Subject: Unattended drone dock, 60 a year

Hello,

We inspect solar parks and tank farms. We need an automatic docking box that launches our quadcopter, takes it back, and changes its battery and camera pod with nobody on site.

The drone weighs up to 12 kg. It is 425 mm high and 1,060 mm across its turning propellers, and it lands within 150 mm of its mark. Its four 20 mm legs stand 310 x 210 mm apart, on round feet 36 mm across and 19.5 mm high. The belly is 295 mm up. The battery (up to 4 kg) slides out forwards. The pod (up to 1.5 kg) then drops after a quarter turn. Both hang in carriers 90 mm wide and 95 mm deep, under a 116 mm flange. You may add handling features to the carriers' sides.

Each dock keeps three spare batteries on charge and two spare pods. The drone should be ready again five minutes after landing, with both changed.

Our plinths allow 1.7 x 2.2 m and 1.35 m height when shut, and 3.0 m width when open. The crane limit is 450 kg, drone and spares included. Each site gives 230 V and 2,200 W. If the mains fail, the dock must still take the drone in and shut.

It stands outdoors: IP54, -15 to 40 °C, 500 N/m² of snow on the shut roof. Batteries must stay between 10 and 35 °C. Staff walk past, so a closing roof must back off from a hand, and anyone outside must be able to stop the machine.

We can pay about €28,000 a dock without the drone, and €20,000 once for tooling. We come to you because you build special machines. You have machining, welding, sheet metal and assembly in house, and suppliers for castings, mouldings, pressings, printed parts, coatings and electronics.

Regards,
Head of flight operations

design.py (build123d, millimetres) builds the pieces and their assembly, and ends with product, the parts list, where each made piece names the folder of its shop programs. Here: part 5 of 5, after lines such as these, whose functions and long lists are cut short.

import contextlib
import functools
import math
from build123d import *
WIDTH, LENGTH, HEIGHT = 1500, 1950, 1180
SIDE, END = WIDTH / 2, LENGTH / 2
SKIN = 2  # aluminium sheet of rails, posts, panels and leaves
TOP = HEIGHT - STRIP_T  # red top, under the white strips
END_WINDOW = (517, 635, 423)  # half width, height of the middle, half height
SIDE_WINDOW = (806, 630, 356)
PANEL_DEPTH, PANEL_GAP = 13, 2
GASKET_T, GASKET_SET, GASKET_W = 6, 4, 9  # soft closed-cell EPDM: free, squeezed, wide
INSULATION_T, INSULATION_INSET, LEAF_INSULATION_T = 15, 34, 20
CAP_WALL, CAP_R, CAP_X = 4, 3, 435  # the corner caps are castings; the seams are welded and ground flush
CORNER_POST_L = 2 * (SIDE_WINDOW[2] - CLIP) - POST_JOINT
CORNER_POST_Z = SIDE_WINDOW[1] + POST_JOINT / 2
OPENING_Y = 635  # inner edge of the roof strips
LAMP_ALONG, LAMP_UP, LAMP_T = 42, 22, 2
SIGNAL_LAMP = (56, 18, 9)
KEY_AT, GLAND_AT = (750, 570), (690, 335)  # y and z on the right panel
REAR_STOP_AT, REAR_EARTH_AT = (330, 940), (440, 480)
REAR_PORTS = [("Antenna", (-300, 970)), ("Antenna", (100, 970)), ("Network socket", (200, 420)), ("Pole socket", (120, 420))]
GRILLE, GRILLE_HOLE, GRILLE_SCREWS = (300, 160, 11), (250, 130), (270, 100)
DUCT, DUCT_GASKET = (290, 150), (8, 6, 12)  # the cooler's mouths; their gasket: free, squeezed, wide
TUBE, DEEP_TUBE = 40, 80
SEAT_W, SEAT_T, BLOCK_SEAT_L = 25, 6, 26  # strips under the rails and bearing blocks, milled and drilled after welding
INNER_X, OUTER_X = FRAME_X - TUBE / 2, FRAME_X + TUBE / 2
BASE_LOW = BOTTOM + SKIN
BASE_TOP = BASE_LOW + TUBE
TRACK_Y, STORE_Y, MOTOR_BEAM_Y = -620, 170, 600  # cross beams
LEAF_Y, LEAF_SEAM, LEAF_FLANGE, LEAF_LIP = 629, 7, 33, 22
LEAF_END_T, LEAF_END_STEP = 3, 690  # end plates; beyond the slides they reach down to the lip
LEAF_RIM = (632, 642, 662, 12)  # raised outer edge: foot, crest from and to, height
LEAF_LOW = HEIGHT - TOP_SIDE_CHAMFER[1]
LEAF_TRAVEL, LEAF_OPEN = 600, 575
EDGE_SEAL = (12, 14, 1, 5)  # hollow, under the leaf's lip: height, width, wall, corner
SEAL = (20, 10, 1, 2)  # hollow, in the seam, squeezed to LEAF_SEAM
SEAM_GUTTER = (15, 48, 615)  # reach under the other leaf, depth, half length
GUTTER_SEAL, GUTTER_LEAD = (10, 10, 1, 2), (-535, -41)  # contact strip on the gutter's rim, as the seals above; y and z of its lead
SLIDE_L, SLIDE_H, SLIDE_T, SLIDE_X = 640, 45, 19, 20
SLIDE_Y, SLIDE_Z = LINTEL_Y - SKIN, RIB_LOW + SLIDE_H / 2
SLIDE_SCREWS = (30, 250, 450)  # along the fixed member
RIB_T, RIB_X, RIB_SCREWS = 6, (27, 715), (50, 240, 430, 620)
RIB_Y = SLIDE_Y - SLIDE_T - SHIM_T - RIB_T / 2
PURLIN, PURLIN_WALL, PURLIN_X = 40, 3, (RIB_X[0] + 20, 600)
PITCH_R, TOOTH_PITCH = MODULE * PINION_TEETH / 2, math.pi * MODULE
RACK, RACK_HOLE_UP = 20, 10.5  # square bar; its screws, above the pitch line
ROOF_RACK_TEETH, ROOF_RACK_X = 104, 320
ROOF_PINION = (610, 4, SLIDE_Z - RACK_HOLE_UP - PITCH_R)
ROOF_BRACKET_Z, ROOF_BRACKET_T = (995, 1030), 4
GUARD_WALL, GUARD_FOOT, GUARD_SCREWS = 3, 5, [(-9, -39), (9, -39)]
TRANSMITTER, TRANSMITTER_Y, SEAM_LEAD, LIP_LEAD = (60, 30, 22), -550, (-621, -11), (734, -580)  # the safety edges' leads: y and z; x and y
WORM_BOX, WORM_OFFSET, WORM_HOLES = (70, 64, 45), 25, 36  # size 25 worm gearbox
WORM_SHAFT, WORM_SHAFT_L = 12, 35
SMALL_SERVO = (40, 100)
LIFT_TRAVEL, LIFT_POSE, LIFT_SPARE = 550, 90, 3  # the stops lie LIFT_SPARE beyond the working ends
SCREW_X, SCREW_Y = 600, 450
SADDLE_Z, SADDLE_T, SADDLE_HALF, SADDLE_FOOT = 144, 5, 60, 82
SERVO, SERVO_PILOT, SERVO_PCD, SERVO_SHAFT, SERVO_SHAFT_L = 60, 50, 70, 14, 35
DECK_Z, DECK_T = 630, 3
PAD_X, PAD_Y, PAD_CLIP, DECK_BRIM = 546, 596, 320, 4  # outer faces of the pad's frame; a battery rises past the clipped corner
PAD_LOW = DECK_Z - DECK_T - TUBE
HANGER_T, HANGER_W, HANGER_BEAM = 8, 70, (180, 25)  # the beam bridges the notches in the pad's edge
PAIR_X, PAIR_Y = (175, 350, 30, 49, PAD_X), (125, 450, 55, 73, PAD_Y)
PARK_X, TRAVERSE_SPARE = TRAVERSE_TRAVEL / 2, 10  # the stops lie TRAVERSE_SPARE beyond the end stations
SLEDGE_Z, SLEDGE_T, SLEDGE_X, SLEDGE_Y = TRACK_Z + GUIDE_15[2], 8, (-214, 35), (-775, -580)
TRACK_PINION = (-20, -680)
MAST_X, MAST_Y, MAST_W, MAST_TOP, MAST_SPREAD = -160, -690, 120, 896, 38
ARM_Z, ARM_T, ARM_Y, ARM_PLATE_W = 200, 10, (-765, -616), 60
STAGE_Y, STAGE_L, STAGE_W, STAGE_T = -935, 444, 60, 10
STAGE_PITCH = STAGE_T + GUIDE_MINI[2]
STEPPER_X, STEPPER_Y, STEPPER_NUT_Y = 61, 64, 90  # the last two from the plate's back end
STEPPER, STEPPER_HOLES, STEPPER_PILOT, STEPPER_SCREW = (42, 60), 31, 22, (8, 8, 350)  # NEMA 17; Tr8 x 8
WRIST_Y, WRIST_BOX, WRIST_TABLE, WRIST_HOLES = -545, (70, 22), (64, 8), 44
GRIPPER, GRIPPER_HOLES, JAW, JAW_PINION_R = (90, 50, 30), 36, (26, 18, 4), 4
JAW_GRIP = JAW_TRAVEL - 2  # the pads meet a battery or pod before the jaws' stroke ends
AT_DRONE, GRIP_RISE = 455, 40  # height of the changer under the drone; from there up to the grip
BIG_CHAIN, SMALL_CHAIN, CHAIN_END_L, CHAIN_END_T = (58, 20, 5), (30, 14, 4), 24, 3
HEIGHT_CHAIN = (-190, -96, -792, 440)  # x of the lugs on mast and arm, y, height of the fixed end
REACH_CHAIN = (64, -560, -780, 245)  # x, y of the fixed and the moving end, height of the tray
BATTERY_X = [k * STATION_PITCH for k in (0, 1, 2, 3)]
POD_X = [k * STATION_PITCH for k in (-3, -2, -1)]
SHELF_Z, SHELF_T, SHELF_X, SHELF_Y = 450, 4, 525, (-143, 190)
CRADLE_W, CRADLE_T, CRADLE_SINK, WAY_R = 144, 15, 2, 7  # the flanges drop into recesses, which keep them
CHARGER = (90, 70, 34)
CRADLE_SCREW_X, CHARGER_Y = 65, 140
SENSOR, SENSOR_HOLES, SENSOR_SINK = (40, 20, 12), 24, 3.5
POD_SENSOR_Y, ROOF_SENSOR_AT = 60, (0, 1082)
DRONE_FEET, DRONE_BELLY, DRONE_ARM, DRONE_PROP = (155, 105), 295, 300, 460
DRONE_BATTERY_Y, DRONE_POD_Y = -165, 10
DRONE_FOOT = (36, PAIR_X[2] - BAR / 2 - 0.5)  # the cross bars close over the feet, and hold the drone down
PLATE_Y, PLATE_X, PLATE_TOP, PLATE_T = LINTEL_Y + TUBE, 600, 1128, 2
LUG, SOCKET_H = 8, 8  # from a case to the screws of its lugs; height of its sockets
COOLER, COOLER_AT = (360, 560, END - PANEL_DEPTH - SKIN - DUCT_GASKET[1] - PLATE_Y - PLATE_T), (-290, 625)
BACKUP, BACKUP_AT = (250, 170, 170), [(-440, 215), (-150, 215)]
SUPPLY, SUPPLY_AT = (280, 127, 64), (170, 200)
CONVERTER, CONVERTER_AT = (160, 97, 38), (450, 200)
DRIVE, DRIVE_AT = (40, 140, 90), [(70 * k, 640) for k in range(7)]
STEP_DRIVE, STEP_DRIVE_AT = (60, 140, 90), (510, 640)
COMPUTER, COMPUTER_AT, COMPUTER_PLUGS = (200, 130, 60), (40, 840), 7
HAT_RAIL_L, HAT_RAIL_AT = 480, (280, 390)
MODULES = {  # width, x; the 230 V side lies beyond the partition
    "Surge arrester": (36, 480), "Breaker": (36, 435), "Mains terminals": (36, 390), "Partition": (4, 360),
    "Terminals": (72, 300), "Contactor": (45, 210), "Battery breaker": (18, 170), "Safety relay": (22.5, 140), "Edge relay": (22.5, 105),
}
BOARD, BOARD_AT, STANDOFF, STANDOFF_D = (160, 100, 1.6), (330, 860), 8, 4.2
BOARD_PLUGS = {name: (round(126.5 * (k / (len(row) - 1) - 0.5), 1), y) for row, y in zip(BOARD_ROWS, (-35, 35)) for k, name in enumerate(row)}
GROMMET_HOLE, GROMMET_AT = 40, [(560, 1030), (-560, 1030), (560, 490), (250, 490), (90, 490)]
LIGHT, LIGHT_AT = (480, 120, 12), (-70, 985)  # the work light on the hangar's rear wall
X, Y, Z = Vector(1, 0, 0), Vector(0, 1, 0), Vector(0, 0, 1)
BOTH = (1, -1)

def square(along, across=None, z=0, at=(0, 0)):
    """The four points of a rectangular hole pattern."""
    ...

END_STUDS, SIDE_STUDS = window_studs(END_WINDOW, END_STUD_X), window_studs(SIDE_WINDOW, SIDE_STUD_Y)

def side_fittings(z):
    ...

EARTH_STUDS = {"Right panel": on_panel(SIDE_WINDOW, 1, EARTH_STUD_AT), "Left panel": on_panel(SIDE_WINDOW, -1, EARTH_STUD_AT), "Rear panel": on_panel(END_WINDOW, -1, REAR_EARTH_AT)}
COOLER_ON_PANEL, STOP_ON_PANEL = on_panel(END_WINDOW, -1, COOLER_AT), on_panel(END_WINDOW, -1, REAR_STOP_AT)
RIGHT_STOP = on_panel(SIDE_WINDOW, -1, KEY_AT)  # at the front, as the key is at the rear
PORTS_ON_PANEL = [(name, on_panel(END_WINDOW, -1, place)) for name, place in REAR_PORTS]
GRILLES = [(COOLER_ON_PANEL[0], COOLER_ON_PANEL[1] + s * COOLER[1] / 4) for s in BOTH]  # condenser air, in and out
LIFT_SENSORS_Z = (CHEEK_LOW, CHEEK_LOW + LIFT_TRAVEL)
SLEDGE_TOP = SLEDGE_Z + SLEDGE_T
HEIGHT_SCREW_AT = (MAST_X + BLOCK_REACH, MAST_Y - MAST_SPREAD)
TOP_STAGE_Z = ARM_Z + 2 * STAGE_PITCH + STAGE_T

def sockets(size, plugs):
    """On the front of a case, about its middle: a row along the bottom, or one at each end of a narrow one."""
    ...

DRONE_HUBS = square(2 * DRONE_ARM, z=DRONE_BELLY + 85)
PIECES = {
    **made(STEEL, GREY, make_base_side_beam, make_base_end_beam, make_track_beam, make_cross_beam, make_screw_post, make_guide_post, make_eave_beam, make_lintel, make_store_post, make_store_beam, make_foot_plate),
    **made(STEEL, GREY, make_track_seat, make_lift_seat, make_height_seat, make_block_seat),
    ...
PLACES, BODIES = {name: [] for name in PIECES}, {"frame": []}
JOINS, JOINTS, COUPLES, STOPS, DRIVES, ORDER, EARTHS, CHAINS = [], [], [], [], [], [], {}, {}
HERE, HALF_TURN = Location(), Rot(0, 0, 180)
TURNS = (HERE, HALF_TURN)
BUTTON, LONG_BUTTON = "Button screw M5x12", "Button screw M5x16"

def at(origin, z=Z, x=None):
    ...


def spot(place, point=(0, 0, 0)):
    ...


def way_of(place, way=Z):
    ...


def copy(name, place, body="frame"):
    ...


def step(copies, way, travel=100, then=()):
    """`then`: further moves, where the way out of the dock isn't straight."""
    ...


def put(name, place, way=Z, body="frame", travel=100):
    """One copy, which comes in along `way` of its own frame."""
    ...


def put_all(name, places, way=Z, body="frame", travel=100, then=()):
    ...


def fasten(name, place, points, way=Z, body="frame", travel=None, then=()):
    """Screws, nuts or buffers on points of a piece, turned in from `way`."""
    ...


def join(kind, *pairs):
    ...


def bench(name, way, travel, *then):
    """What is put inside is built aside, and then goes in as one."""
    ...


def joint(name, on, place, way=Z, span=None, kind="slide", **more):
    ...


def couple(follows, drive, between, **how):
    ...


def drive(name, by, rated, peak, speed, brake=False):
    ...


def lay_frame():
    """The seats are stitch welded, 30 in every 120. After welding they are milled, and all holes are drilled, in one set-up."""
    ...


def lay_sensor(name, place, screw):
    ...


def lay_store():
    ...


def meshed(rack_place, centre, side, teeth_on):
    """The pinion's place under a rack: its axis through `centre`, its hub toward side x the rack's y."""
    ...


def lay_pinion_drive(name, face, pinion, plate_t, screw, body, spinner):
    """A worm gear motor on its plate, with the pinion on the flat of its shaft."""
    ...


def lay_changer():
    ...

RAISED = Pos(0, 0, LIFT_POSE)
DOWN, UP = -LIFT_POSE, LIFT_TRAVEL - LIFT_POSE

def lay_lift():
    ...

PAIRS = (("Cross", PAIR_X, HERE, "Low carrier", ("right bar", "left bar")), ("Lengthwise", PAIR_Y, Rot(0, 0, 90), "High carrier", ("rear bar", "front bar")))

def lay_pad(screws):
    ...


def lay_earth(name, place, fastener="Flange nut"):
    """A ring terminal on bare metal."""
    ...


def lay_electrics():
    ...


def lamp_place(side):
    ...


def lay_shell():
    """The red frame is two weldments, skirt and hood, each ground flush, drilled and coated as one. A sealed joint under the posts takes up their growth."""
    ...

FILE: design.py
def lay_leaf(turn, name):
    leaf, span, spinner = turn * Pos(LEAF_OPEN, 0, HEIGHT), (-LEAF_OPEN, LEAF_TRAVEL - LEAF_OPEN), name + " pinion"
    rack_place = leaf * Pos(ROOF_RACK_X, (RIB_T + RACK) / 2, SLIDE_Z - RACK_HOLE_UP - HEIGHT)
    face = turn * Pos(*ROOF_PINION) * Pos(0, WORM_SHAFT_L)
    lay_sensor("Edge sensor", turn * at((INNER_X - SKIN, *ROOF_SENSOR_AT), -X, Y), "Cap screw M3x14")
    with bench(name + " drive", way_of(turn, -X), 40):
        put("Roof motor bracket", face)
        pinion = meshed(rack_place, spot(turn, ROOF_PINION), 1, 0)
        motor, shaft, wheel = lay_pinion_drive("Roof", face * at((0, 0, 0), -Y, X), pinion, ROOF_BRACKET_T, "Cap screw M5x12", "frame", spinner)
        put("Pinion guard", face, -Y, travel=45)
        fasten("Cap screw M4x10", face, [(x, -ROOF_BRACKET_T - GUARD_FOOT, z) for x, z in GUARD_SCREWS], -Y)
    fasten("Washer screw M5x10", turn, [(INNER_X - ROOF_BRACKET_T, 0, z) for z in ROOF_BRACKET_Z], -X, travel=200, then=[Z * 300])
    for s, end in zip(BOTH, ("far", "near")):
        seat, middle = turn * at((SLIDE_X, s * SLIDE_Y, SLIDE_Z), -Y * s, X), f"{name} {end} slide"
        members = step([copy("Slide fixed member", seat), copy("Slide middle member", seat * Pos(LEAF_OPEN / 2, 0), middle), copy("Slide moving member", seat * Pos(LEAF_OPEN, 0), name)], way_of(seat), 9, [Z * 150])
        fasten(LONG_BUTTON, seat, [(u, 0, 2) for u in SLIDE_SCREWS], travel=60, then=[Y * 200 * s])
        joint(middle, "frame", seat, X, [v / 2 for v in span])
        couple(middle, name, members[1:], ratio=0.5, unit=True)
    with bench(name, Z, 120):
        ribs = put_all("Leaf rib", [leaf * Pos(0, k * RIB_Y) for k in (0, 1, -1)], body=name)
        purlins = put_all("Purlin", [leaf * at((x, 0, -SKIN - PURLIN / 2), Z, Y) for x in PURLIN_X], body=name)
        join("weld", *[(purlin, rib) for purlin in purlins for rib in ribs])
        rack_ = put("Roof rack", rack_place, Y, name, 30)
        fasten("Cap screw M5x20", leaf, [(x, -RIB_T / 2, SLIDE_Z - HEIGHT) for x in RIB_SCREWS], -Y, name)
        with bench(name + " skin", Z, 120):
            skin = put("Leaf skin", leaf, body=name)
            plates = [put("Leaf end", leaf * Pos(0, s * (LEAF_Y - LEAF_END_T / 2)), Y * s, name, 20) for s in BOTH]
            join("weld", *[(skin, plate) for plate in plates])
            if turn is HALF_TURN:
                join("weld", (skin, put("Seam gutter", leaf, -Z, name, 40)))
        seals = [put("Seam seal", leaf * Pos(LEAF_SEAM - SEAL[1] / 2, 0, -SEAL[0] / 2 - 1), -X, name, 50)]
        seals.append(put("Edge seal", leaf * Pos(SIDE - LEAF_LIP + EDGE_SEAL[1] / 2, 0, LEAF_LOW - HEIGHT - EDGE_SEAL[0] / 2), -Z, name, 20))
        if turn is HALF_TURN:  # the gutter's rim meets a hand before the seam does
            rim = leaf * Pos(-SEAM_GUTTER[0] - GUTTER_SEAL[1] / 2, 0, -LEAF_FLANGE - 3 - GUTTER_SEAL[0] / 2)
            join("glue", (put("Gutter seal", rim, -X, name, 50), "Seam gutter-1"))
        slabs = put_all("Leaf insulation", [leaf * Pos(sum(PURLIN_X) / 2, s * RIB_Y / 2, -SKIN) for s in BOTH], -Z, name)
        join("glue", *[(skin, piece) for piece in ribs + purlins + seals + slabs])
        join("glue", *zip(plates, [put(f"Corner seal {hand}", leaf * Pos(0, s * LEAF_Y, TOP - HEIGHT), Y * s, name, 20) for s, hand in zip(BOTH, ("right", "left"))]))
        join("glue", (put("Edge transmitter", leaf * at((PURLIN_X[1] + PURLIN / 2, TRANSMITTER_Y, -SKIN - PURLIN / 2), X, Y), -Y, name, 80), purlins[1]))
    for s in BOTH:
        put("Slide shim", leaf * at((0, s * (RIB_Y + RIB_T / 2), SLIDE_Z - HEIGHT), Y * s, X), -X, name, SLIDE_L)
        fasten("Cap screw M5x14", leaf, [(x, s * (RIB_Y - RIB_T / 2), SLIDE_Z - HEIGHT) for x in RIB_SCREWS], -Y * s, name, 30, [-X * 800, Z * 200])
    joint(name, "frame", turn * Pos(SLIDE_X + LEAF_OPEN, 0, SLIDE_Z), X, span, after={"lift": DOWN})
    couple(spinner, name, (wheel, rack_), ratio=math.degrees(1 / PITCH_R))
    drive(name, (motor, shaft), 150, 300, 100)


def lay_fitting(name, place):
    put(name, place, travel=20)
    if "switch" in name:
        put(name.replace("switch", "contacts"), place * Pos(0, 0, -SKIN), -Z, travel=20)
    else:
        put("Gland nut", place * at((0, 0, -SKIN), -Z), travel=20)


def ledge_under(point):
    """The rail, post or cap that has a panel's hole at this point."""
    x, y, z = point
    upper, turned = z > SIDE_WINDOW[1], y < 0
    if abs(z - CORNER_POST_Z) < CORNER_POST_L / 2:
        return f"Corner post-{2 * turned + 1 + ((x < 0) != turned)}"
    if abs(x) < CAP_X:
        return f"{'Top' if upper else 'Low'} end rail-{1 + turned}"
    if abs(y) < OPENING_Y:
        return f"{'Top' if upper else 'Low'} side rail-{1 + (x < 0)}"
    return f"{'Upper' if upper else 'Lower'} cap {'left' if (x < 0) != turned else 'right'}-{1 + turned}"


def lay_panels():
    inside = PANEL_DEPTH + SKIN
    rear, right = at((0, END - inside, END_WINDOW[1]), Y, -X), at((SIDE - inside, 0, SIDE_WINDOW[1]), X, Y)
    key, cable = [points[0][:2] for points in side_fittings(SKIN)]
    for name, place, kind, studs, slab, fittings in (
        ("Front panel", HALF_TURN * rear, "End", END_STUDS, "Front insulation", [("Stop switch", STOP_ON_PANEL)]),
        ("Right panel", right, "Side", SIDE_STUDS, "Side insulation", [("Key switch", key), ("Cable gland", cable), ("Stop switch", RIGHT_STOP)]),
        ("Left panel", HALF_TURN * right, "Side", SIDE_STUDS, "Side insulation", [("Stop switch", key), ("Vent plug", cable)]),
        ("Rear panel", rear, "End", END_STUDS, "Rear insulation", [("Stop switch", STOP_ON_PANEL), *PORTS_ON_PANEL]),
    ):
        seats = [(u, v, -GASKET_SET) for u, v in studs]
        join("crimp", *[(sleeve, ledge_under(spot(place, p))) for sleeve, p in zip(fasten("Panel rivet nut", place, seats), seats)])
        with bench(name.lower(), way_of(place), 80):
            sheet = put(name, place)
            if name in EARTH_STUDS:
                join("press", (put("Clinch stud", place * at((*EARTH_STUDS[name], SKIN), -Z), -Z, travel=20), sheet))
                lay_earth(name, place * at((*EARTH_STUDS[name], 0), -Z, -X))
            for middle in GRILLES if place is rear else ():
                join("press", *[(insert, sheet) for insert in fasten("Clinch nut", place, square(*GRILLE_SCREWS, at=middle), -Z)])
                put("Grille", place * Pos(*middle, SKIN), travel=20)
                fasten("Cap screw M4x8", place, square(*GRILLE_SCREWS, SKIN + 2, middle))
                join("glue", (put("Duct gasket", place * Pos(*middle, -DUCT_GASKET[0]), -Z, travel=20), sheet))
            join("glue", (put(f"{kind} gasket", place * Pos(0, 0, -GASKET_T), -Z), sheet), (put(slab, place * Pos(0, 0, -INSULATION_T), -Z), sheet))
            for fitting, point in fittings:
                lay_fitting(fitting, place * Pos(*point, SKIN))
        fasten("Panel screw", place, [(u, v, SKIN) for u, v in studs], travel=25)


def lay_drone(deck):
    stand = RAISED * Pos(0, 0, DECK_Z)
    parts = [copy("Drone airframe", stand, "lift")]
    for hub in DRONE_HUBS:
        parts += [copy("Drone motor", stand * Pos(*hub), "lift"), copy("Drone propeller", stand * Pos(*hub) * Pos(0, 0, 32), "lift")]
    battery, pod = [stand * Pos(0, y, DRONE_BELLY) for y in (DRONE_BATTERY_Y, DRONE_POD_Y)]
    parts += [copy("Drone battery", battery, "drone battery"), copy("Drone pod", pod, "drone pod")]
    joint("drone battery", "lift", battery, -Y, (0, DRONE_BATTERY_Y - WRIST_Y), comes_out=True)
    STOPS.append({"joint": "drone battery", "at": 0, "between": [parts[-2], parts[0]]})
    joint("drone pod", "lift", pod, kind="hinge")  # a quarter turn frees its ears, and the gripper can lower it
    step(parts, Z, 500)
    ORDER[-1]["aside"] = {name: way_of(heading * turn, X * DRONE_FOOT[0]) for _, _, heading, _, bars in PAIRS for turn, bar in zip(TURNS, bars) for name in BODIES[bar]}  # it lands with the bars open
    join("rests", (parts[0], deck))


@functools.cache
def shape_of(name):
    return PIECES[name][0]()


def copies(name):
    return [place * shape_of(name) for place in PLACES[name]]


# ======== Cables
# They are tied to the tubes and at both ends of each loop, and the ties aren't drawn
BACK = PLATE_Y + PLATE_T  # the face that carries the electrics
FLOOR_RUN = BASE_LOW + INSULATION_T + 4  # the changer's cables cross the floor on its insulation
GUTTER_X, GUTTER_Z = 707, 1025  # cables run along the eaves, outside the posts
CABLES, GROMMET_USE = [], [0] * len(GROMMET_AT)


def run(body, d, corners):
    """Points and headings along straight runs, with each corner rounded."""
    corners = [Vector(p) for p in corners]
    legs = [b - a for a, b in zip(corners, corners[1:])]
    points = [(corners[0], legs[0])]
    for k, (before, after) in enumerate(zip(legs, legs[1:]), 1):
        room = min(before.length / (1 if k == 1 else 2), after.length / (1 if k == len(legs) - 1 else 2)) - 0.5
        lead = min(room, 5 * d * max(1, math.tan(math.radians(before.get_angle(after)) / 2)))
        points += [(corners[k] - before.normalized() * lead, before), (corners[k] + after.normalized() * lead, after)]
    points.append((corners[-1], legs[-1]))
    return [[body, [round(v, 1) for v in p], [round(v, 3) for v in way.normalized()]] for p, way in points]


def cable(d, corners, *moving, finish="black rubber", on="frame"):
    """A run on one body, then runs on others; between two runs the cable rolls in its chain."""
    CABLES.append({"d": d, "finish": finish, "through": [p for body, points in ((on, corners), *moving) for p in run(body, d, points)]})


def in_chain(name, lane, lead=CHAIN_END_L):
    """A cable's way into the fixed end of an energy chain, and out of its moving end; lane: from the chain's middle."""
    size, (_, fixed), (_, moving) = CHAINS[name]
    across, up = Vector(way_of(fixed, Y)) * lane, (CHAIN_END_T + size[1]) / 2
    return [[tuple(Vector(spot(place, (u, 0, up))) + across) for u in us] for place, us in ((fixed, (-lead, CHAIN_END_L / 2)), (moving, (CHAIN_END_L / 2, -lead)))]


def draw_chains():
    for name, ((wide, high, _), (on, _), (body, _)) in CHAINS.items():
        count = round(wide / high)
        for k in range(count):
            fixed, moving = in_chain(name, (wide - high) * (k / (count - 1) - 0.5), 1 - CHAIN_END_L / 2)
            cable(high - CHAIN_END_T, fixed, (body, moving), finish="black plastic", on=on)


def socket(size, place, k, plugs=2):
    u, v, deep = sockets(size, plugs)[k]
    return [(place[0] - u, BACK + deep + SOCKET_H, place[1] + v)]


def terminal(name, side, across=0):
    """side: 1 on top of the module, -1 underneath."""
    x, y = MODULES[name][1] + across, BACK + 35
    return [(x, y, HAT_RAIL_AT[1] + side * 42), (x, y, HAT_RAIL_AT[1] + side * 72)]


def header(name):
    u, v = BOARD_PLUGS[name]
    return [(BOARD_AT[0] - u, BACK + STANDOFF + BOARD[2], BOARD_AT[1] + v)]


def grommet(k, *onward):
    """Through the plate and on: each cable takes its own place in the bore."""
    turn = math.radians(60 * GROMMET_USE[k])
    reach = 10.5 if GROMMET_USE[k] < 6 else 0
    GROMMET_USE[k] += 1
    x, z = GROMMET_AT[k][0] + reach * math.cos(turn), GROMMET_AT[k][1] + reach * math.sin(turn)
    return [(x, PLATE_Y - 35, z), *onward][::-1]


def link(a, b, y, *by):
    """From one port to another, by way of the plane y behind the electrics. A port lists its points from its end outward."""
    return [*a, (a[-1][0], y, a[-1][2]), *[(x, y, z) for x, z in by], (b[-1][0], y, b[-1][2]), *b[::-1]]


def bridge(a, b):
    return [*a, *b[::-1]]


def wire_supplies():
    computer = lambda k: socket(COMPUTER, COMPUTER_AT, k, COMPUTER_PLUGS)
    y, z = GLAND_AT
    ground = [(400, 2500, 6), (520, 1300, 6), (700, 1040, 6), (830, 930, 6), (815, 800, 20), (815, y, 180), (815, y, z), (670, y, z), (600, 735, 300), (MODULES["Surge arrester"][1], BACK + 35, 300)]
    cable(11, ground + terminal("Surge arrester", -1)[:1])
    cable(6, bridge(terminal("Surge arrester", 1), terminal("Breaker", 1)), finish="grey rubber")
    cable(6, bridge(terminal("Breaker", -1), terminal("Mains terminals", -1, 6)), finish="grey rubber")
    for name, side, y, by in (("Plate", -1, 770, []), ("Frame", -1, 810, []), ("Right panel", 1, 850, []), ("Rear panel", 1, 870, []), ("Left panel", 1, 920, [(-60, 1000), (-600, 1000)])):
        lead = [spot(EARTHS[name], (0, -along, up)) for along, up in ((20, 3), (40, 3), (40, 45))]
        cable(4, link(terminal("Mains terminals", side, 14), lead[: 2 + ("panel" in name)], y, *by), finish="green rubber")
    cable(8, link(terminal("Mains terminals", -1, -4), socket(SUPPLY, SUPPLY_AT, 0, 3), 800), finish="grey rubber")
    cooler = (COOLER_AT[0] + COOLER[0] / 2, 850, 420)
    cable(8, [*terminal("Mains terminals", -1, -13), (MODULES["Mains terminals"][1] - 13, 850, 300), (100, 850, 300), (0, 850, 420), cooler], finish="grey rubber")
    cable(9, link(socket(SUPPLY, SUPPLY_AT, 1, 3), terminal("Terminals", -1, 5), 815), finish="red rubber")
    packs = [socket(BACKUP, place, k) for place in BACKUP_AT for k in (1, 0)]
    cable(9, link(socket(SUPPLY, SUPPLY_AT, 2, 3), terminal("Battery breaker", -1), 790), finish="red rubber")
    cable(9, link(terminal("Battery breaker", 1), packs[3], 900), finish="red rubber")
    cable(9, link(packs[2], packs[1], 900), finish="red rubber")
    cable(9, link(packs[0], [(77, *socket(SUPPLY, SUPPLY_AT, 2, 3)[0][1:])], 925, (-400, 220), (0, 220)))
    cable(9, bridge(terminal("Terminals", 1, -28), terminal("Contactor", 1)), finish="red rubber")
    inlets = [socket(DRIVE, place, 1) for place in DRIVE_AT] + [socket(STEP_DRIVE, STEP_DRIVE_AT, 1)]
    cable(9, link(terminal("Contactor", -1), inlets[0], 865), finish="red rubber")
    for a, b in zip(inlets, inlets[1:]):  # 48 V and the CAN bus, from drive to drive
        cable(8, link([(a[0][0] + 6, *a[0][1:])], [(b[0][0] - 6, *b[0][1:])], 810), finish="red rubber")
    cable(6, link(terminal("Terminals", -1, -8), socket(CONVERTER, CONVERTER_AT, 1), 785), finish="red rubber")
    cable(6, link(socket(CONVERTER, CONVERTER_AT, 0), terminal("Terminals", -1, -18), 830), finish="blue rubber")
    cable(5, link(terminal("Terminals", 1, 15), header("supply"), 880), finish="blue rubber")
    cable(5, link(terminal("Terminals", 1, 5), computer(COMPUTER_PLUGS - 1), 890), finish="blue rubber")
    cable(5, link(terminal("Terminals", 1, -5), terminal("Safety relay", 1, 7), 760), finish="blue rubber")
    cable(5, bridge(terminal("Safety relay", -1), terminal("Contactor", -1, -15)), finish="blue rubber")
    cable(5, link(computer(0), header("computer"), 800), finish="grey rubber")
    cable(5, link(header("drives"), inlets[-1], 825), finish="grey rubber")
    cable(5, link(header("stop"), terminal("Safety relay", 1), 900), finish="grey rubber")
    cable(5, bridge(terminal("Edge relay", -1), terminal("Safety relay", -1, 7)), finish="blue rubber")
    cable(5, link(terminal("Edge relay", 1), computer(5), 795), finish="grey rubber")
    for k, (_, (x, z)) in enumerate(REAR_PORTS, 1):
        by = [(-60, z)] if x < 0 else []
        cable(5, link(computer(k), [(x, END - PANEL_DEPTH - 12, z)], 905 - 6 * k, *by))

def wire_hangar():
    motor = lambda k: socket(DRIVE, DRIVE_AT[k], 0)
    over_cooler = lambda s: [(-60, GROMMET_AT[1][1])] * (s < 0)
    for k, (s, turn) in enumerate(zip(BOTH, TURNS)):  # roof motors and their sensors, signal lamps
        x, y, z = spot(turn, (ROOF_PINION[0] - WORM_OFFSET, ROOF_PINION[1] + WORM_SHAFT_L + WORM_BOX[2] / 2, ROOF_PINION[2] - WORM_BOX[1] / 2 - SMALL_SERVO[1]))
        eave = lambda drop, to: [(s * GUTTER_X, PLATE_Y - 70, GUTTER_Z - drop), (s * GUTTER_X, to, GUTTER_Z - drop)]
        cable(8, link(motor(6 * (1 - k)), grommet(k, *eave(0, s * 180), (x, s * 180, z - 50), (x, y, z - 50), (x, y, z)), 840, *over_cooler(s)), finish="orange rubber")
        x, y, z = spot(turn, (INNER_X - SKIN - SENSOR[2] / 2, ROOF_SENSOR_AT[0] - SENSOR[0] / 2, ROOF_SENSOR_AT[1]))
        cable(4, link(header(("right roof", "left roof")[k]), grommet(k, *eave(12, y - s * 50), (x, y - s * 50, GUTTER_Z - 12), (x, y - s * 50, z), (x, y, z)), 740, *over_cooler(s)))
        for end in BOTH:
            lamp = TURNS[end < 0] * lamp_place(s * end) * Pos(0, 0, -LAMP_T - SIGNAL_LAMP[2])
            last = [spot(lamp, (0, 0, -40)), spot(lamp)]
            way = last[::-1] if end > 0 else grommet(k, *eave(22, -PLATE_Y), *last)
            cable(4, link(header(f"lamp {2 * k + 1 + (end < 0)}"), way, 755 + 5 * end, *over_cooler(s)))
    light = (LIGHT_AT[0] + LIGHT[0] / 2, PLATE_Y - LIGHT[2] / 2, LIGHT_AT[1] + 15)
    cable(4, link(header("work light"), grommet(0, (light[0] + 80, PLATE_Y - 35, light[2]), (light[0] + 40, *light[1:]), light), 770))
    block_x, relay = SIDE - PANEL_DEPTH - SKIN - 28, terminal("Safety relay", 1, -7)
    for k, s in enumerate(BOTH):
        stop = [(s * GUTTER_X, PLATE_Y - 70, GUTTER_Z - 32), (s * block_x, -KEY_AT[0], GUTTER_Z - 32), (s * block_x, -KEY_AT[0], KEY_AT[1] + 18)]
        cable(5, link(relay, grommet(k, *stop), 910, *over_cooler(s)), finish="yellow rubber")
    x, y, z = REAR_STOP_AT[0], END - PANEL_DEPTH - SKIN - 28, REAR_STOP_AT[1] - 18
    cable(5, [*relay, (relay[1][0], y, relay[1][2]), (x, y, z - 120), (x, y, z)], finish="yellow rubber")
    # From the left button round the corner to the front one, above the changer
    cable(5, [(-block_x, -KEY_AT[0] - 15, KEY_AT[1]), (-block_x, 60 - y, KEY_AT[1]), (-block_x, 60 - y, z + 18), (-600, -y, z + 18), (-x - 15, -y, z + 18)], finish="yellow rubber")
    for port_, z in ((header("key"), KEY_AT[1] + 5), (terminal("Safety relay", 1), KEY_AT[1] - 5)):
        cable(5, [*port_, (port_[-1][0], 850, port_[-1][2]), (600, 850, z), (600, KEY_AT[0], z), (block_x - 16, KEY_AT[0], z)], finish="yellow rubber")
    for turn, name in zip(TURNS, ("right leaf", "left leaf")):  # the safety edges, to the transmitter on their leaf; their leads are potted in the skin
        leaf, x, z = turn * Pos(LEAF_OPEN, 0, HEIGHT), PURLIN_X[1] + PURLIN / 2 + TRANSMITTER[2], -SKIN - PURLIN / 2
        round_rib = [(RIB_X[1] + 5, y, LEAF_LOW - HEIGHT + 18) for y in (SEAM_LEAD[0], TRANSMITTER_Y - 15)]
        seam = [(LEAF_SEAM, *SEAM_LEAD), (LEAF_RIM[2], *SEAM_LEAD), *round_rib, (x + 20, TRANSMITTER_Y - 15, z), (x, TRANSMITTER_Y - 15, z)]
        lip = [(*LIP_LEAD, LEAF_LOW - HEIGHT), (*LIP_LEAD, LEAF_LOW - HEIGHT + 10), (x + 20, TRANSMITTER_Y, z), (x, TRANSMITTER_Y, z)]
        rim = [(-SEAM_GUTTER[0], *GUTTER_LEAD), (20, *GUTTER_LEAD), *[(u, GUTTER_LEAD[0], v) for u, v in ((46, -54), (x + 20, -54), (x + 20, z), (x, z))]]
        for lead in (seam, lip, rim)[: 2 + (turn is HALF_TURN)]:  # only the left leaf has the gutter
            cable(3, [spot(leaf, p) for p in lead], on=name)

    for k, z in enumerate(LIFT_SENSORS_Z):
        x = INNER_X - SENSOR[2] / 2
        cable(4, link(header(("lift low", "lift high")[k]), grommet(2, (x, PLATE_Y - 60, z), (x, SCREW_Y + SENSOR[0] / 2, z)), 920))
    y, z = MOTOR_BEAM_Y - SERVO / 2 - 12, SADDLE_Z + 102
    cable(10, link(motor(1), grommet(4, (90, PLATE_Y - 35, 360), (90, y - 45, z), (0, y - 45, z), (0, y, z)), 840), finish="orange rubber")
    z, y = SHELF_Z + CHARGER[2] / 2, CHARGER_Y + CHARGER[1] / 2
    cable(9, link(terminal("Terminals", 1, -15), grommet(4, (130, PLATE_Y - 35, 400), (BATTERY_X[1], y + 120, 400), (BATTERY_X[1], y + 60, z), (BATTERY_X[1], y, z)), 800), finish="red rubber")
    bus = grommet(4, (30, PLATE_Y - 35, 440), (BATTERY_X[0], y + 120, 440), (BATTERY_X[0], y + 60, z), (BATTERY_X[0], y, z))
    cable(5, link(socket(DRIVE, DRIVE_AT[0], 1), bus, 875), finish="grey rubber")
    for a, b in zip(BATTERY_X, BATTERY_X[1:]):  # 48 V and the CAN bus, from charger to charger
        cable(9, [(a + CHARGER[0] / 2, CHARGER_Y + 10, z), (b - CHARGER[0] / 2, CHARGER_Y + 10, z)], finish="red rubber")
    z, y = SHELF_Z + CRADLE_T + SENSOR[2] / 2, POD_SENSOR_Y + SENSOR[1] / 2
    for k, x in enumerate(POD_X):
        cable(4, link(header(f"pod {k + 1}"), grommet(4, (60, PLATE_Y - 35, 420), (x, y + 200, 420), (x, y + 140, z), (x, y, z)), 930))

    under = PAD_LOW + LIFT_POSE
    cross = (PAD_X - TUBE + HANGER_T + WORM_BOX[2] / 2, WORM_BOX[1] / 2 + SMALL_SERVO[1], under - PAIR_X[3] + WORM_OFFSET)
    lengthwise = (cross[1], PAD_Y - TUBE + HANGER_T + WORM_BOX[2] / 2, under - PAIR_Y[3] - WORM_OFFSET)
    for k, last in enumerate(([(cross[0] - 10, 300, cross[2]), (cross[0], 200, cross[2]), cross], [(260, *lengthwise[1:]), lengthwise])):
        fixed, moving = in_chain("lift", 5 - 10 * k)
        hang = [(GROMMET_AT[2][0], PLATE_Y - 35, 850), (*fixed[0][:2], 850), *fixed]
        cable(7, link(motor(4 + k), grommet(2, *hang), 840), ("lift", [*moving, (*moving[1][:2], last[0][2]), *last]), finish="orange rubber")


def wire_changer():
    def to_chain(source, k, y):
        (fixed, moving), x, hop = in_chain("traverse", 20 - 8 * k), GROMMET_AT[3][0] - 25 + 10 * k, BASE_TOP + 8
        beams = [(x, middle + u, z) for middle in (MOTOR_BEAM_Y, STORE_Y) for u, z in ((110, FLOOR_RUN), (45, hop), (-45, hop), (-110, FLOOR_RUN))][2:]
        floor = [(x, PLATE_Y - 35, hop), *beams, (x, fixed[0][1], FLOOR_RUN), *fixed]
        return link(source, grommet(3, *floor), y), moving, moving[0][1]

    x, y, z = PARK_X + TRACK_PINION[0] + WORM_BOX[1] / 2 + SMALL_SERVO[1], TRACK_PINION[1] + WORM_OFFSET, SLEDGE_TOP + WORM_BOX[2] / 2
    fixed, start, lane = to_chain(socket(DRIVE, DRIVE_AT[2], 0), 0, 840)
    cable(7, fixed, ("traverse", [*start, (x + 40, lane, z), (x + 40, y, z), (x, y, z)]), finish="orange rubber")
    back, level = PARK_X + MAST_X - SEAT_T - TUBE - 8, SLEDGE_TOP + 17
    turn_back = lambda lane, k: [(PARK_X + 25, lane, level + 20), (PARK_X + 25, -608, level + 5 * k), (back, -608, level + 5 * k), (back, -690 - 9 * k, level + 5 * k)]
    x, y, z = PARK_X + HEIGHT_SCREW_AT[0], HEIGHT_SCREW_AT[1] - SERVO / 2 - 12, MAST_TOP + SLEDGE_T + 78
    fixed, start, lane = to_chain(socket(DRIVE, DRIVE_AT[3], 0), 1, 855)
    cable(7, fixed, ("traverse", [*start, *turn_back(lane, 0), (back, -690, MAST_TOP - 60), (back - 10, y - 45, z), (x, y - 45, z), (x, y, z)]), finish="orange rubber")

    motor_y, low, over, side = STAGE_Y + STEPPER_Y - STEPPER[1] / 2, ARM_Z - 35, ARM_Z + 90, PARK_X + REACH_CHAIN[0] + 32
    x, y = PARK_X + HEIGHT_CHAIN[1] - 10, HEIGHT_CHAIN[2] - 45
    under_stage = [(x, y + 20, over - 20), (x, y, over - 40), (x, y, low)]
    lower = [("height", [*under_stage, (PARK_X + STEPPER_X, motor_y, low), (PARK_X + STEPPER_X, motor_y, ARM_Z + STAGE_T / 2 - STEPPER[0] / 2)])]
    # The upper reach motor moves half as far, and has a coiled cord.
    upper = [("height", [(x, y + 45, over)]), ("lower reach", [(PARK_X - STEPPER_X, motor_y, over), (PARK_X - STEPPER_X, motor_y, ARM_Z + STAGE_PITCH + STAGE_T / 2 + STEPPER[0] / 2)])]

    def to_hand(lane, *last):
        fixed, moving = in_chain("reach", lane)
        turn = (REACH_CHAIN[1] + 55, fixed[0][2])
        return [("height", [*under_stage, (side, y, low), (side, -680, ARM_Z + 30), (side, *turn), (fixed[0][0], *turn), *fixed]), ("upper reach", [*moving, *last])]

    stepper = (PARK_X - 18, WRIST_Y - WRIST_BOX[0] / 2 - 55, TOP_STAGE_Z + 14)
    jaws = (PARK_X, WRIST_Y - GRIPPER[1] / 2, TOP_STAGE_Z + WRIST_BOX[1] + WRIST_TABLE[1] + GRIPPER[2] / 2)
    wrist = to_hand(-4, (stepper[0], -690, stepper[2]), stepper)
    gripper = to_hand(4, (PARK_X + 25, -700, jaws[2])) + [("pod lock", [(jaws[0], jaws[1] - 20, jaws[2]), jaws])]
    for k, (first, *rest) in enumerate((lower, upper, wrist, gripper), 1):
        source = socket(STEP_DRIVE, STEP_DRIVE_AT, 0)[0]
        fixed, start, lane = to_chain([(source[0] - 15 + 6 * k, *source[1:])], k + 1, 865 + 6 * k)
        (down, up), top = in_chain("height", 15 - 6 * k), HEIGHT_CHAIN[3] + 70
        mast = [*start, *turn_back(lane, k), (back, -690 - 9 * k, top), (back, down[0][1], top), (*down[0][:2], top), *down]
        cable(5, fixed, ("traverse", mast), ("height", [*up, *first[1]]), *rest)


if __name__ == "__main__":
    lay_frame()
    lay_store()
    lay_changer()
    landing = lay_pad(lay_lift())
    lay_electrics()
    lay_shell()
    for turn, side in zip(TURNS, ("right leaf", "left leaf")):
        lay_leaf(turn, side)
    lay_panels()
    lay_drone(landing)
    wire_supplies()
    wire_hangar()
    wire_changer()
    draw_chains()

    assembly = Compound(children=[
        *copies("Base side beam"),  # Base side beam
        *copies("Base end beam"),  # Base end beam
        *copies("Track beam"),  # Track beam
        *copies("Cross beam"),  # Cross beam
        *copies("Screw post"),  # Screw post
        *copies("Guide post"),  # Guide post
        *copies("Eave beam"),  # Eave beam
        *copies("Lintel"),  # Lintel
        *copies("Store post"),  # Store post
        *copies("Store beam"),  # Store beam
        *copies("Foot plate"),  # Foot plate
        *copies("Track seat"),  # Track seat
        *copies("Lift seat"),  # Lift seat
        *copies("Height seat"),  # Height seat
        *copies("Block seat"),  # Block seat
        *copies("Sledge"),  # Sledge
        *copies("Mast"),  # Mast
        *copies("Motor seat"),  # Motor seat
        *copies("Arm"),  # Arm
        *copies("Arm upright"),  # Arm upright
        *copies("Mast lug"),  # Mast lug
        *copies("Roof motor bracket"),  # Roof motor bracket
        *copies("Motor saddle"),  # Motor saddle
        *copies("Bearing cover"),  # Bearing cover
        *copies("Stepper bracket"),  # Stepper bracket
        *copies("Nut bracket right"),  # Nut bracket right
        *copies("Nut bracket left"),  # Nut bracket left
        *copies("Shelf"),  # Shelf
        *copies("Track chain bracket"),  # Track chain bracket
        *copies("Chain tray"),  # Chain tray
        *copies("Reach chain bracket"),  # Reach chain bracket
        *copies("Low carrier"),  # Low carrier
        *copies("High carrier"),  # High carrier
        *copies("Equipment plate"),  # Equipment plate
        *copies("Roof rack"),  # Roof rack
        *copies("Track rack"),  # Track rack
        *copies("Pinion"),  # Pinion
        *copies("Top end rail"),  # Top end rail
        *copies("Low end rail"),  # Low end rail
        *copies("Top side rail"),  # Top side rail
        *copies("Low side rail"),  # Low side rail
        *copies("Corner post"),  # Corner post
        *copies("Post splice"),  # Post splice
        *copies("End gutter"),  # End gutter
        *copies("Upper cap right"),  # Upper cap right
        *copies("Upper cap left"),  # Upper cap left
        *copies("Lower cap right"),  # Lower cap right
        *copies("Lower cap left"),  # Lower cap left
        *copies("Lamp lens"),  # Lamp lens
        *copies("Roof strip"),  # Roof strip
        *copies("Pinion guard"),  # Pinion guard
        *copies("Front panel"),  # Front panel
        *copies("Rear panel"),  # Rear panel
        *copies("Right panel"),  # Right panel
        *copies("Left panel"),  # Left panel
        *copies("Leaf skin"),  # Leaf skin
        *copies("Leaf end"),  # Leaf end
        *copies("Seam gutter"),  # Seam gutter
        *copies("Deck"),  # Deck
        *copies("Floor"),  # Floor
        *copies("Lift cheek"),  # Lift cheek
        *copies("Guide bracket"),  # Guide bracket
        *copies("Short hanger"),  # Short hanger
        *copies("Long hanger"),  # Long hanger
        *copies("Cheek lug"),  # Cheek lug
        *copies("Guide shim"),  # Guide shim
        *copies("Slide shim"),  # Slide shim
        *copies("Store cover"),  # Store cover
        *copies("Chain trough"),  # Chain trough
        *copies("Leaf rib"),  # Leaf rib
        *copies("Purlin"),  # Purlin
        *copies("Pad side"),  # Pad side
        *copies("Pad end"),  # Pad end
        *copies("Pad corner"),  # Pad corner
        *copies("Long spine"),  # Long spine
        *copies("Short spine"),  # Short spine
        *copies("Centring bar"),  # Centring bar
        *copies("Bearing block"),  # Bearing block
        *copies("Bearing flange"),  # Bearing flange
        *copies("Bar block"),  # Bar block
        *copies("Base stage"),  # Base stage
        *copies("Middle stage"),  # Middle stage
        *copies("Top stage"),  # Top stage
        *copies("Finger"),  # Finger
        *copies("Battery slot"),  # Battery slot
        *copies("Pod cradle"),  # Pod cradle
        *copies("End gasket"),  # End gasket
        *copies("Side gasket"),  # Side gasket
        *copies("Duct gasket"),  # Duct gasket
        *copies("Front insulation"),  # Front insulation
        *copies("Side insulation"),  # Side insulation
        *copies("Rear insulation"),  # Rear insulation
        *copies("Leaf insulation"),  # Leaf insulation
        *copies("Floor insulation"),  # Floor insulation
        *copies("Finger pad"),  # Finger pad
        *copies("Strip tape"),  # Strip tape
        *copies("Controller board"),  # Controller board
        *copies("Levelling foot"),  # Levelling foot
        *copies("Clinch stud"),  # Clinch stud
        *copies("Clinch nut"),  # Clinch nut
        *copies("Panel rivet nut"),  # Panel rivet nut
        *copies("Lip rivet nut"),  # Lip rivet nut
        *copies("Flush rivet nut"),  # Flush rivet nut
        *copies("Panel screw"),  # Panel screw
        *copies("Post sealant"),  # Post sealant
        *copies("Seam seal"),  # Seam seal
        *copies("Edge seal"),  # Edge seal
        *copies("Gutter seal"),  # Gutter seal
        *copies("Wiper seal"),  # Wiper seal
        *copies("Corner seal right"),  # Corner seal right
        *copies("Corner seal left"),  # Corner seal left
        *copies("Edge transmitter"),  # Edge transmitter
        *copies("Slide fixed member"),  # Slide fixed member
        *copies("Slide middle member"),  # Slide middle member
        *copies("Slide moving member"),  # Slide moving member
        *copies("Roof motor"),  # Roof motor
        *copies("Roof output"),  # Roof output
        *copies("Traverse motor"),  # Traverse motor
        *copies("Traverse output"),  # Traverse output
        *copies("Centring motor"),  # Centring motor
        *copies("Centring output"),  # Centring output
        *copies("Lift motor"),  # Lift motor
        *copies("Lift motor shaft"),  # Lift motor shaft
        *copies("Height motor"),  # Height motor
        *copies("Height motor shaft"),  # Height motor shaft
        *copies("Lift screw"),  # Lift screw
        *copies("Lift nut"),  # Lift nut
        *copies("Height screw"),  # Height screw
        *copies("Height nut"),  # Height nut
        *copies("Cross screw"),  # Cross screw
        *copies("Cross nut"),  # Cross nut
        *copies("Lengthwise screw"),  # Lengthwise screw
        *copies("Lengthwise nut"),  # Lengthwise nut
        *copies("Lift rail"),  # Lift rail
        *copies("Lift carriage"),  # Lift carriage
        *copies("Height rail"),  # Height rail
        *copies("Height carriage"),  # Height carriage
        *copies("Track rail"),  # Track rail
        *copies("Track carriage"),  # Track carriage
        *copies("Cross rail"),  # Cross rail
        *copies("Cross carriage"),  # Cross carriage
        *copies("Lengthwise rail"),  # Lengthwise rail
        *copies("Lengthwise carriage"),  # Lengthwise carriage
        *copies("Reach rail"),  # Reach rail
        *copies("Reach carriage"),  # Reach carriage
        *copies("Thrust bearing inner ring"),  # Thrust bearing inner ring
        *copies("Thrust bearing outer ring"),  # Thrust bearing outer ring
        *copies("Support bearing inner ring"),  # Support bearing inner ring
        *copies("Support bearing outer ring"),  # Support bearing outer ring
        *copies("End bearing inner ring"),  # End bearing inner ring
        *copies("End bearing outer ring"),  # End bearing outer ring
        *copies("Lock nut"),  # Lock nut
        *copies("Collar"),  # Collar
        *copies("Screw pulley"),  # Screw pulley
        *copies("Motor pulley"),  # Motor pulley
        *copies("Lift belt"),  # Lift belt
        *copies("Idler stud"),  # Idler stud
        *copies("Idler roller"),  # Idler roller
        *copies("Coupling"),  # Coupling
        *copies("Buffer"),  # Buffer
        *copies("Small buffer"),  # Small buffer
        *copies("Chain end"),  # Chain end
        *copies("Small chain end"),  # Small chain end
        *copies("Reach motor"),  # Reach motor
        *copies("Reach screw"),  # Reach screw
        *copies("Reach nut"),  # Reach nut
        *copies("Wrist housing"),  # Wrist housing
        *copies("Wrist table"),  # Wrist table
        *copies("Gripper body"),  # Gripper body
        *copies("Gripper jaw"),  # Gripper jaw
        *copies("Gripper pinion"),  # Gripper pinion
        *copies("Edge sensor"),  # Edge sensor
        *copies("Face sensor"),  # Face sensor
        *copies("Charger"),  # Charger
        *copies("Air conditioner"),  # Air conditioner
        *copies("Grille"),  # Grille
        *copies("Backup pack"),  # Backup pack
        *copies("Power supply"),  # Power supply
        *copies("Converter"),  # Converter
        *copies("Servo drive"),  # Servo drive
        *copies("Stepper drive"),  # Stepper drive
        *copies("Computer"),  # Computer
        *copies("Hat rail"),  # Hat rail
        *copies("Partition"),  # Partition
        *copies("Breaker"),  # Breaker
        *copies("Surge arrester"),  # Surge arrester
        *copies("Mains terminals"),  # Mains terminals
        *copies("Terminals"),  # Terminals
        *copies("Contactor"),  # Contactor
        *copies("Battery breaker"),  # Battery breaker
        *copies("Safety relay"),  # Safety relay
        *copies("Edge relay"),  # Edge relay
        *copies("Standoff"),  # Standoff
        *copies("Earth terminal"),  # Earth terminal
        *copies("Signal lamp"),  # Signal lamp
        *copies("Grommet"),  # Grommet
        *copies("Drain plug"),  # Drain plug
        *copies("Work light"),  # Work light
        *copies("Stop switch"),  # Stop switch
        *copies("Stop contacts"),  # Stop contacts
        *copies("Key switch"),  # Key switch
        *copies("Key contacts"),  # Key contacts
        *copies("Cable gland"),  # Cable gland
        *copies("Vent plug"),  # Vent plug
        *copies("Antenna"),  # Antenna
        *copies("Network socket"),  # Network socket
        *copies("Pole socket"),  # Pole socket
        *copies("Gland nut"),  # Gland nut
        *copies("Stored battery"),  # Stored battery
        *copies("Stored pod"),  # Stored pod
        *copies("Drone airframe"),  # Drone airframe
        *copies("Drone motor"),  # Drone motor
        *copies("Drone propeller"),  # Drone propeller
        *copies("Drone battery"),  # Drone battery
        *copies("Drone pod"),  # Drone pod
        *copies("Cap screw M3x8"),  # Cap screw M3x8
        *copies("Cap screw M3x10"),  # Cap screw M3x10
        *copies("Cap screw M3x12"),  # Cap screw M3x12
        *copies("Cap screw M3x14"),  # Cap screw M3x14
        *copies("Cap screw M3x16"),  # Cap screw M3x16
        *copies("Cap screw M3x30"),  # Cap screw M3x30
        *copies("Cap screw M4x8"),  # Cap screw M4x8
        *copies("Cap screw M4x10"),  # Cap screw M4x10
        *copies("Cap screw M4x12"),  # Cap screw M4x12
        *copies("Cap screw M4x16"),  # Cap screw M4x16
        *copies("Cap screw M4x20"),  # Cap screw M4x20
        *copies("Cap screw M5x10"),  # Cap screw M5x10
        *copies("Cap screw M5x12"),  # Cap screw M5x12
        *copies("Cap screw M5x14"),  # Cap screw M5x14
        *copies("Cap screw M5x16"),  # Cap screw M5x16
        *copies("Cap screw M5x20"),  # Cap screw M5x20
        *copies("Cap screw M5x25"),  # Cap screw M5x25
        *copies("Cap screw M6x20"),  # Cap screw M6x20
        *copies("Cap screw M6x25"),  # Cap screw M6x25
        *copies("Button screw M4x45"),  # Button screw M4x45
        *copies("Button screw M5x12"),  # Button screw M5x12
        *copies("Button screw M5x16"),  # Button screw M5x16
        *copies("Button screw M5x25"),  # Button screw M5x25
        *copies("Sunk screw M4x8"),  # Sunk screw M4x8
        *copies("Sunk screw M5x16"),  # Sunk screw M5x16
        *copies("Washer screw M3x14"),  # Washer screw M3x14
        *copies("Washer screw M5x10"),  # Washer screw M5x10
        *copies("Washer screw M5x12"),  # Washer screw M5x12
        *copies("Washer screw M5x16"),  # Washer screw M5x16
        *copies("Set screw M5x8"),  # Set screw M5x8
        *copies("Grip pin"),  # Grip pin
        *copies("Cover spacer"),  # Cover spacer
        *copies("End washer"),  # End washer
        *copies("Flange nut"),  # Flange nut
        *copies("Nylon nut M6"),  # Nylon nut M6
        *copies("Nylon nut M8"),  # Nylon nut M8
        *copies("Nut M12"),  # Nut M12
    ])

    SHUT, OPEN = -LEAF_OPEN, LEAF_TRAVEL - LEAF_OPEN
    roof = lambda to: {"right leaf": to, "left leaf": to}
    bars = lambda share: {"right bar": share * PAIR_X[1], "rear bar": share * PAIR_Y[1]}
    reach = lambda y: dict.fromkeys(("lower reach", "upper reach"), (y - WRIST_Y) / 2)
    over = lambda x: {"traverse": x - PARK_X}
    AT_GRIP = AT_DRONE + GRIP_RISE
    battery = lambda y: {**reach(y), "drone battery": DRONE_BATTERY_Y - y}
    pod_turn = lambda to: {"pod lock": to, "drone pod": to}

    product = {
        "name": "Automatic drone dock",
        "yearly": 60,
        "pieces": {name: entry for name, (_, entry) in PIECES.items()},
        "bodies": BODIES,
        "joins": JOINS,
        "joints": JOINTS,
        "stops": STOPS,
        "couples": COUPLES,
        # Leaves, lift, traverse, height and pod lock have absolute encoders; reach and bars home on their stops at low current.
        # The lift rises only while both roof sensors and both encoders say "open". A touch on a safety edge reverses the leaves.
        "drives": DRIVES,
        "tools": [
            {"on": "Deck-1", "at": [0, 0, DECK_Z + LIFT_POSE], "payload_kg": 12},
            {"on": "Gripper body-1", "at": [PARK_X, WRIST_Y, ARM_Z + 165], "payload_kg": 4},
        ],
        # Rails
        #   230 V 16 A: ground cable, gland, surge arrester, residual-current breaker, mains terminals, all beyond the partition; feeds the
        #     cooler (3.5 A) and the supply (9 A). From there, earth wires go to studs of their own on the plate, the frame and three panels.
        #   48 V 42 A: supply, with two 24 V packs in series behind a 50 A breaker as backup; fused terminals feed the four chargers
        #     (7 A each, one bus cable), the converter, and through the contactor the drives (one bus cable with CAN, from drive to drive).
        #   24 V 6 A: converter; feeds the controller board, the computer, the safety relay and the edge relay.
        # Drives, each with one hybrid cable for motor, encoder and brake (orange)
        #   servo drives 1 to 7 (12 A, 36 A peak): left leaf 2 A, lift 11 A with brake, traverse 3 A, height 6 A with brake,
        #     cross bars 3 A, lengthwise bars 3 A, right leaf 2 A
        #   stepper drive (4 x 3 A): lower reach 2 A, upper reach 2 A, pod lock 1 A, gripper 1 A (black)
        # Controller board: inputs from two roof, two lift and three pod sensors, the key switch and the safety relay;
        #   outputs to the work light and four signal lamps; CAN to the drives, the chargers and the computer.
        # Computer: coaxial leads to two antennas (mobile network, drone), the network socket, and the socket of the weather and positioning pole.
        # Safety edges: five contact strips, the gutter's in series with the seam's on its leaf, a transmitter on each leaf, and the edge relay, which is wired to the computer and the safety relay.
        # Stop: the four buttons, the front one by way of the left, and the key switch (yellow) go to the safety relay, which drops the contactor; the drives go dead,
        #   the brakes close and the worms hold. The key locks the drives off for service, on mains or backup, and resets the relay after a stop.
        "cables": CABLES,
        "order": ORDER,
        "show": [
            {"move": roof(OPEN), "seconds": 0.1},  # the leaves reach their sensors before the lift starts
            {"move": {"lift": UP}, "seconds": 0.5},  # the pad rises and frees the drone, then centres it again and takes it in
            {"move": bars(1), "seconds": 0.4},
            {"move": bars(0), "seconds": 0.4},
            {"move": {"lift": DOWN}, "seconds": 0.5},
            {"move": {**roof(SHUT), "height": AT_DRONE}, "seconds": 0.5},
            {"move": {**roof(OPEN), **over(0)}, "seconds": 0.5},
            {"move": reach(DRONE_BATTERY_Y), "seconds": 0.3},  # the changer draws the battery, and plugs it in
            {"move": {"height": AT_GRIP}, "seconds": 0.1},
            {"move": {"right jaw": JAW_GRIP}, "seconds": 0.1},
            {"move": battery(WRIST_Y), "seconds": 0.4},
            {"move": battery(DRONE_BATTERY_Y), "seconds": 0.4},
            {"move": {"right jaw": 0}, "seconds": 0.1},
            {"move": reach(DRONE_POD_Y), "seconds": 0.2},  # it unlocks the pod, and locks it again
            {"move": {"right jaw": JAW_GRIP}, "seconds": 0.1},
            {"move": pod_turn(90), "seconds": 0.3},
            {"move": pod_turn(0), "seconds": 0.3},
            {"move": {"right jaw": 0}, "seconds": 0.1},
            {"move": {"height": AT_DRONE}, "seconds": 0.1},
            {"move": reach(WRIST_Y), "seconds": 0.3},
            {"move": over(PARK_X), "seconds": 0.2},
            {"move": {"height": 0}, "seconds": 0.3},
            {"move": over(POD_X[0]), "seconds": 0.4},  # and runs along the store
            {"move": reach(0), "seconds": 0.2},
            {"move": reach(WRIST_Y), "seconds": 0.2},
            {"move": over(PARK_X), "seconds": 0.4},
            {"move": {"lift": 0}, "seconds": 0.2},
            {"move": roof(0), "seconds": 0.1},
        ],
        "carries": [{"on": ["Deck-1"], "newtons": 120}],
        # The mass is an estimate: 350 kg for the dock, and 22 kg for the drone and the stores.
        # The length is taken over the stop buttons, which stand 39 out of their panels.
        "spec": {"grams": 372000, "size": [WIDTH + 2 * LEAF_OPEN, LENGTH + 2 * (39 - PANEL_DEPTH), HEIGHT + LEAF_RIM[3]], "volts": 230, "watts": 2200, "ip": 54},
    }
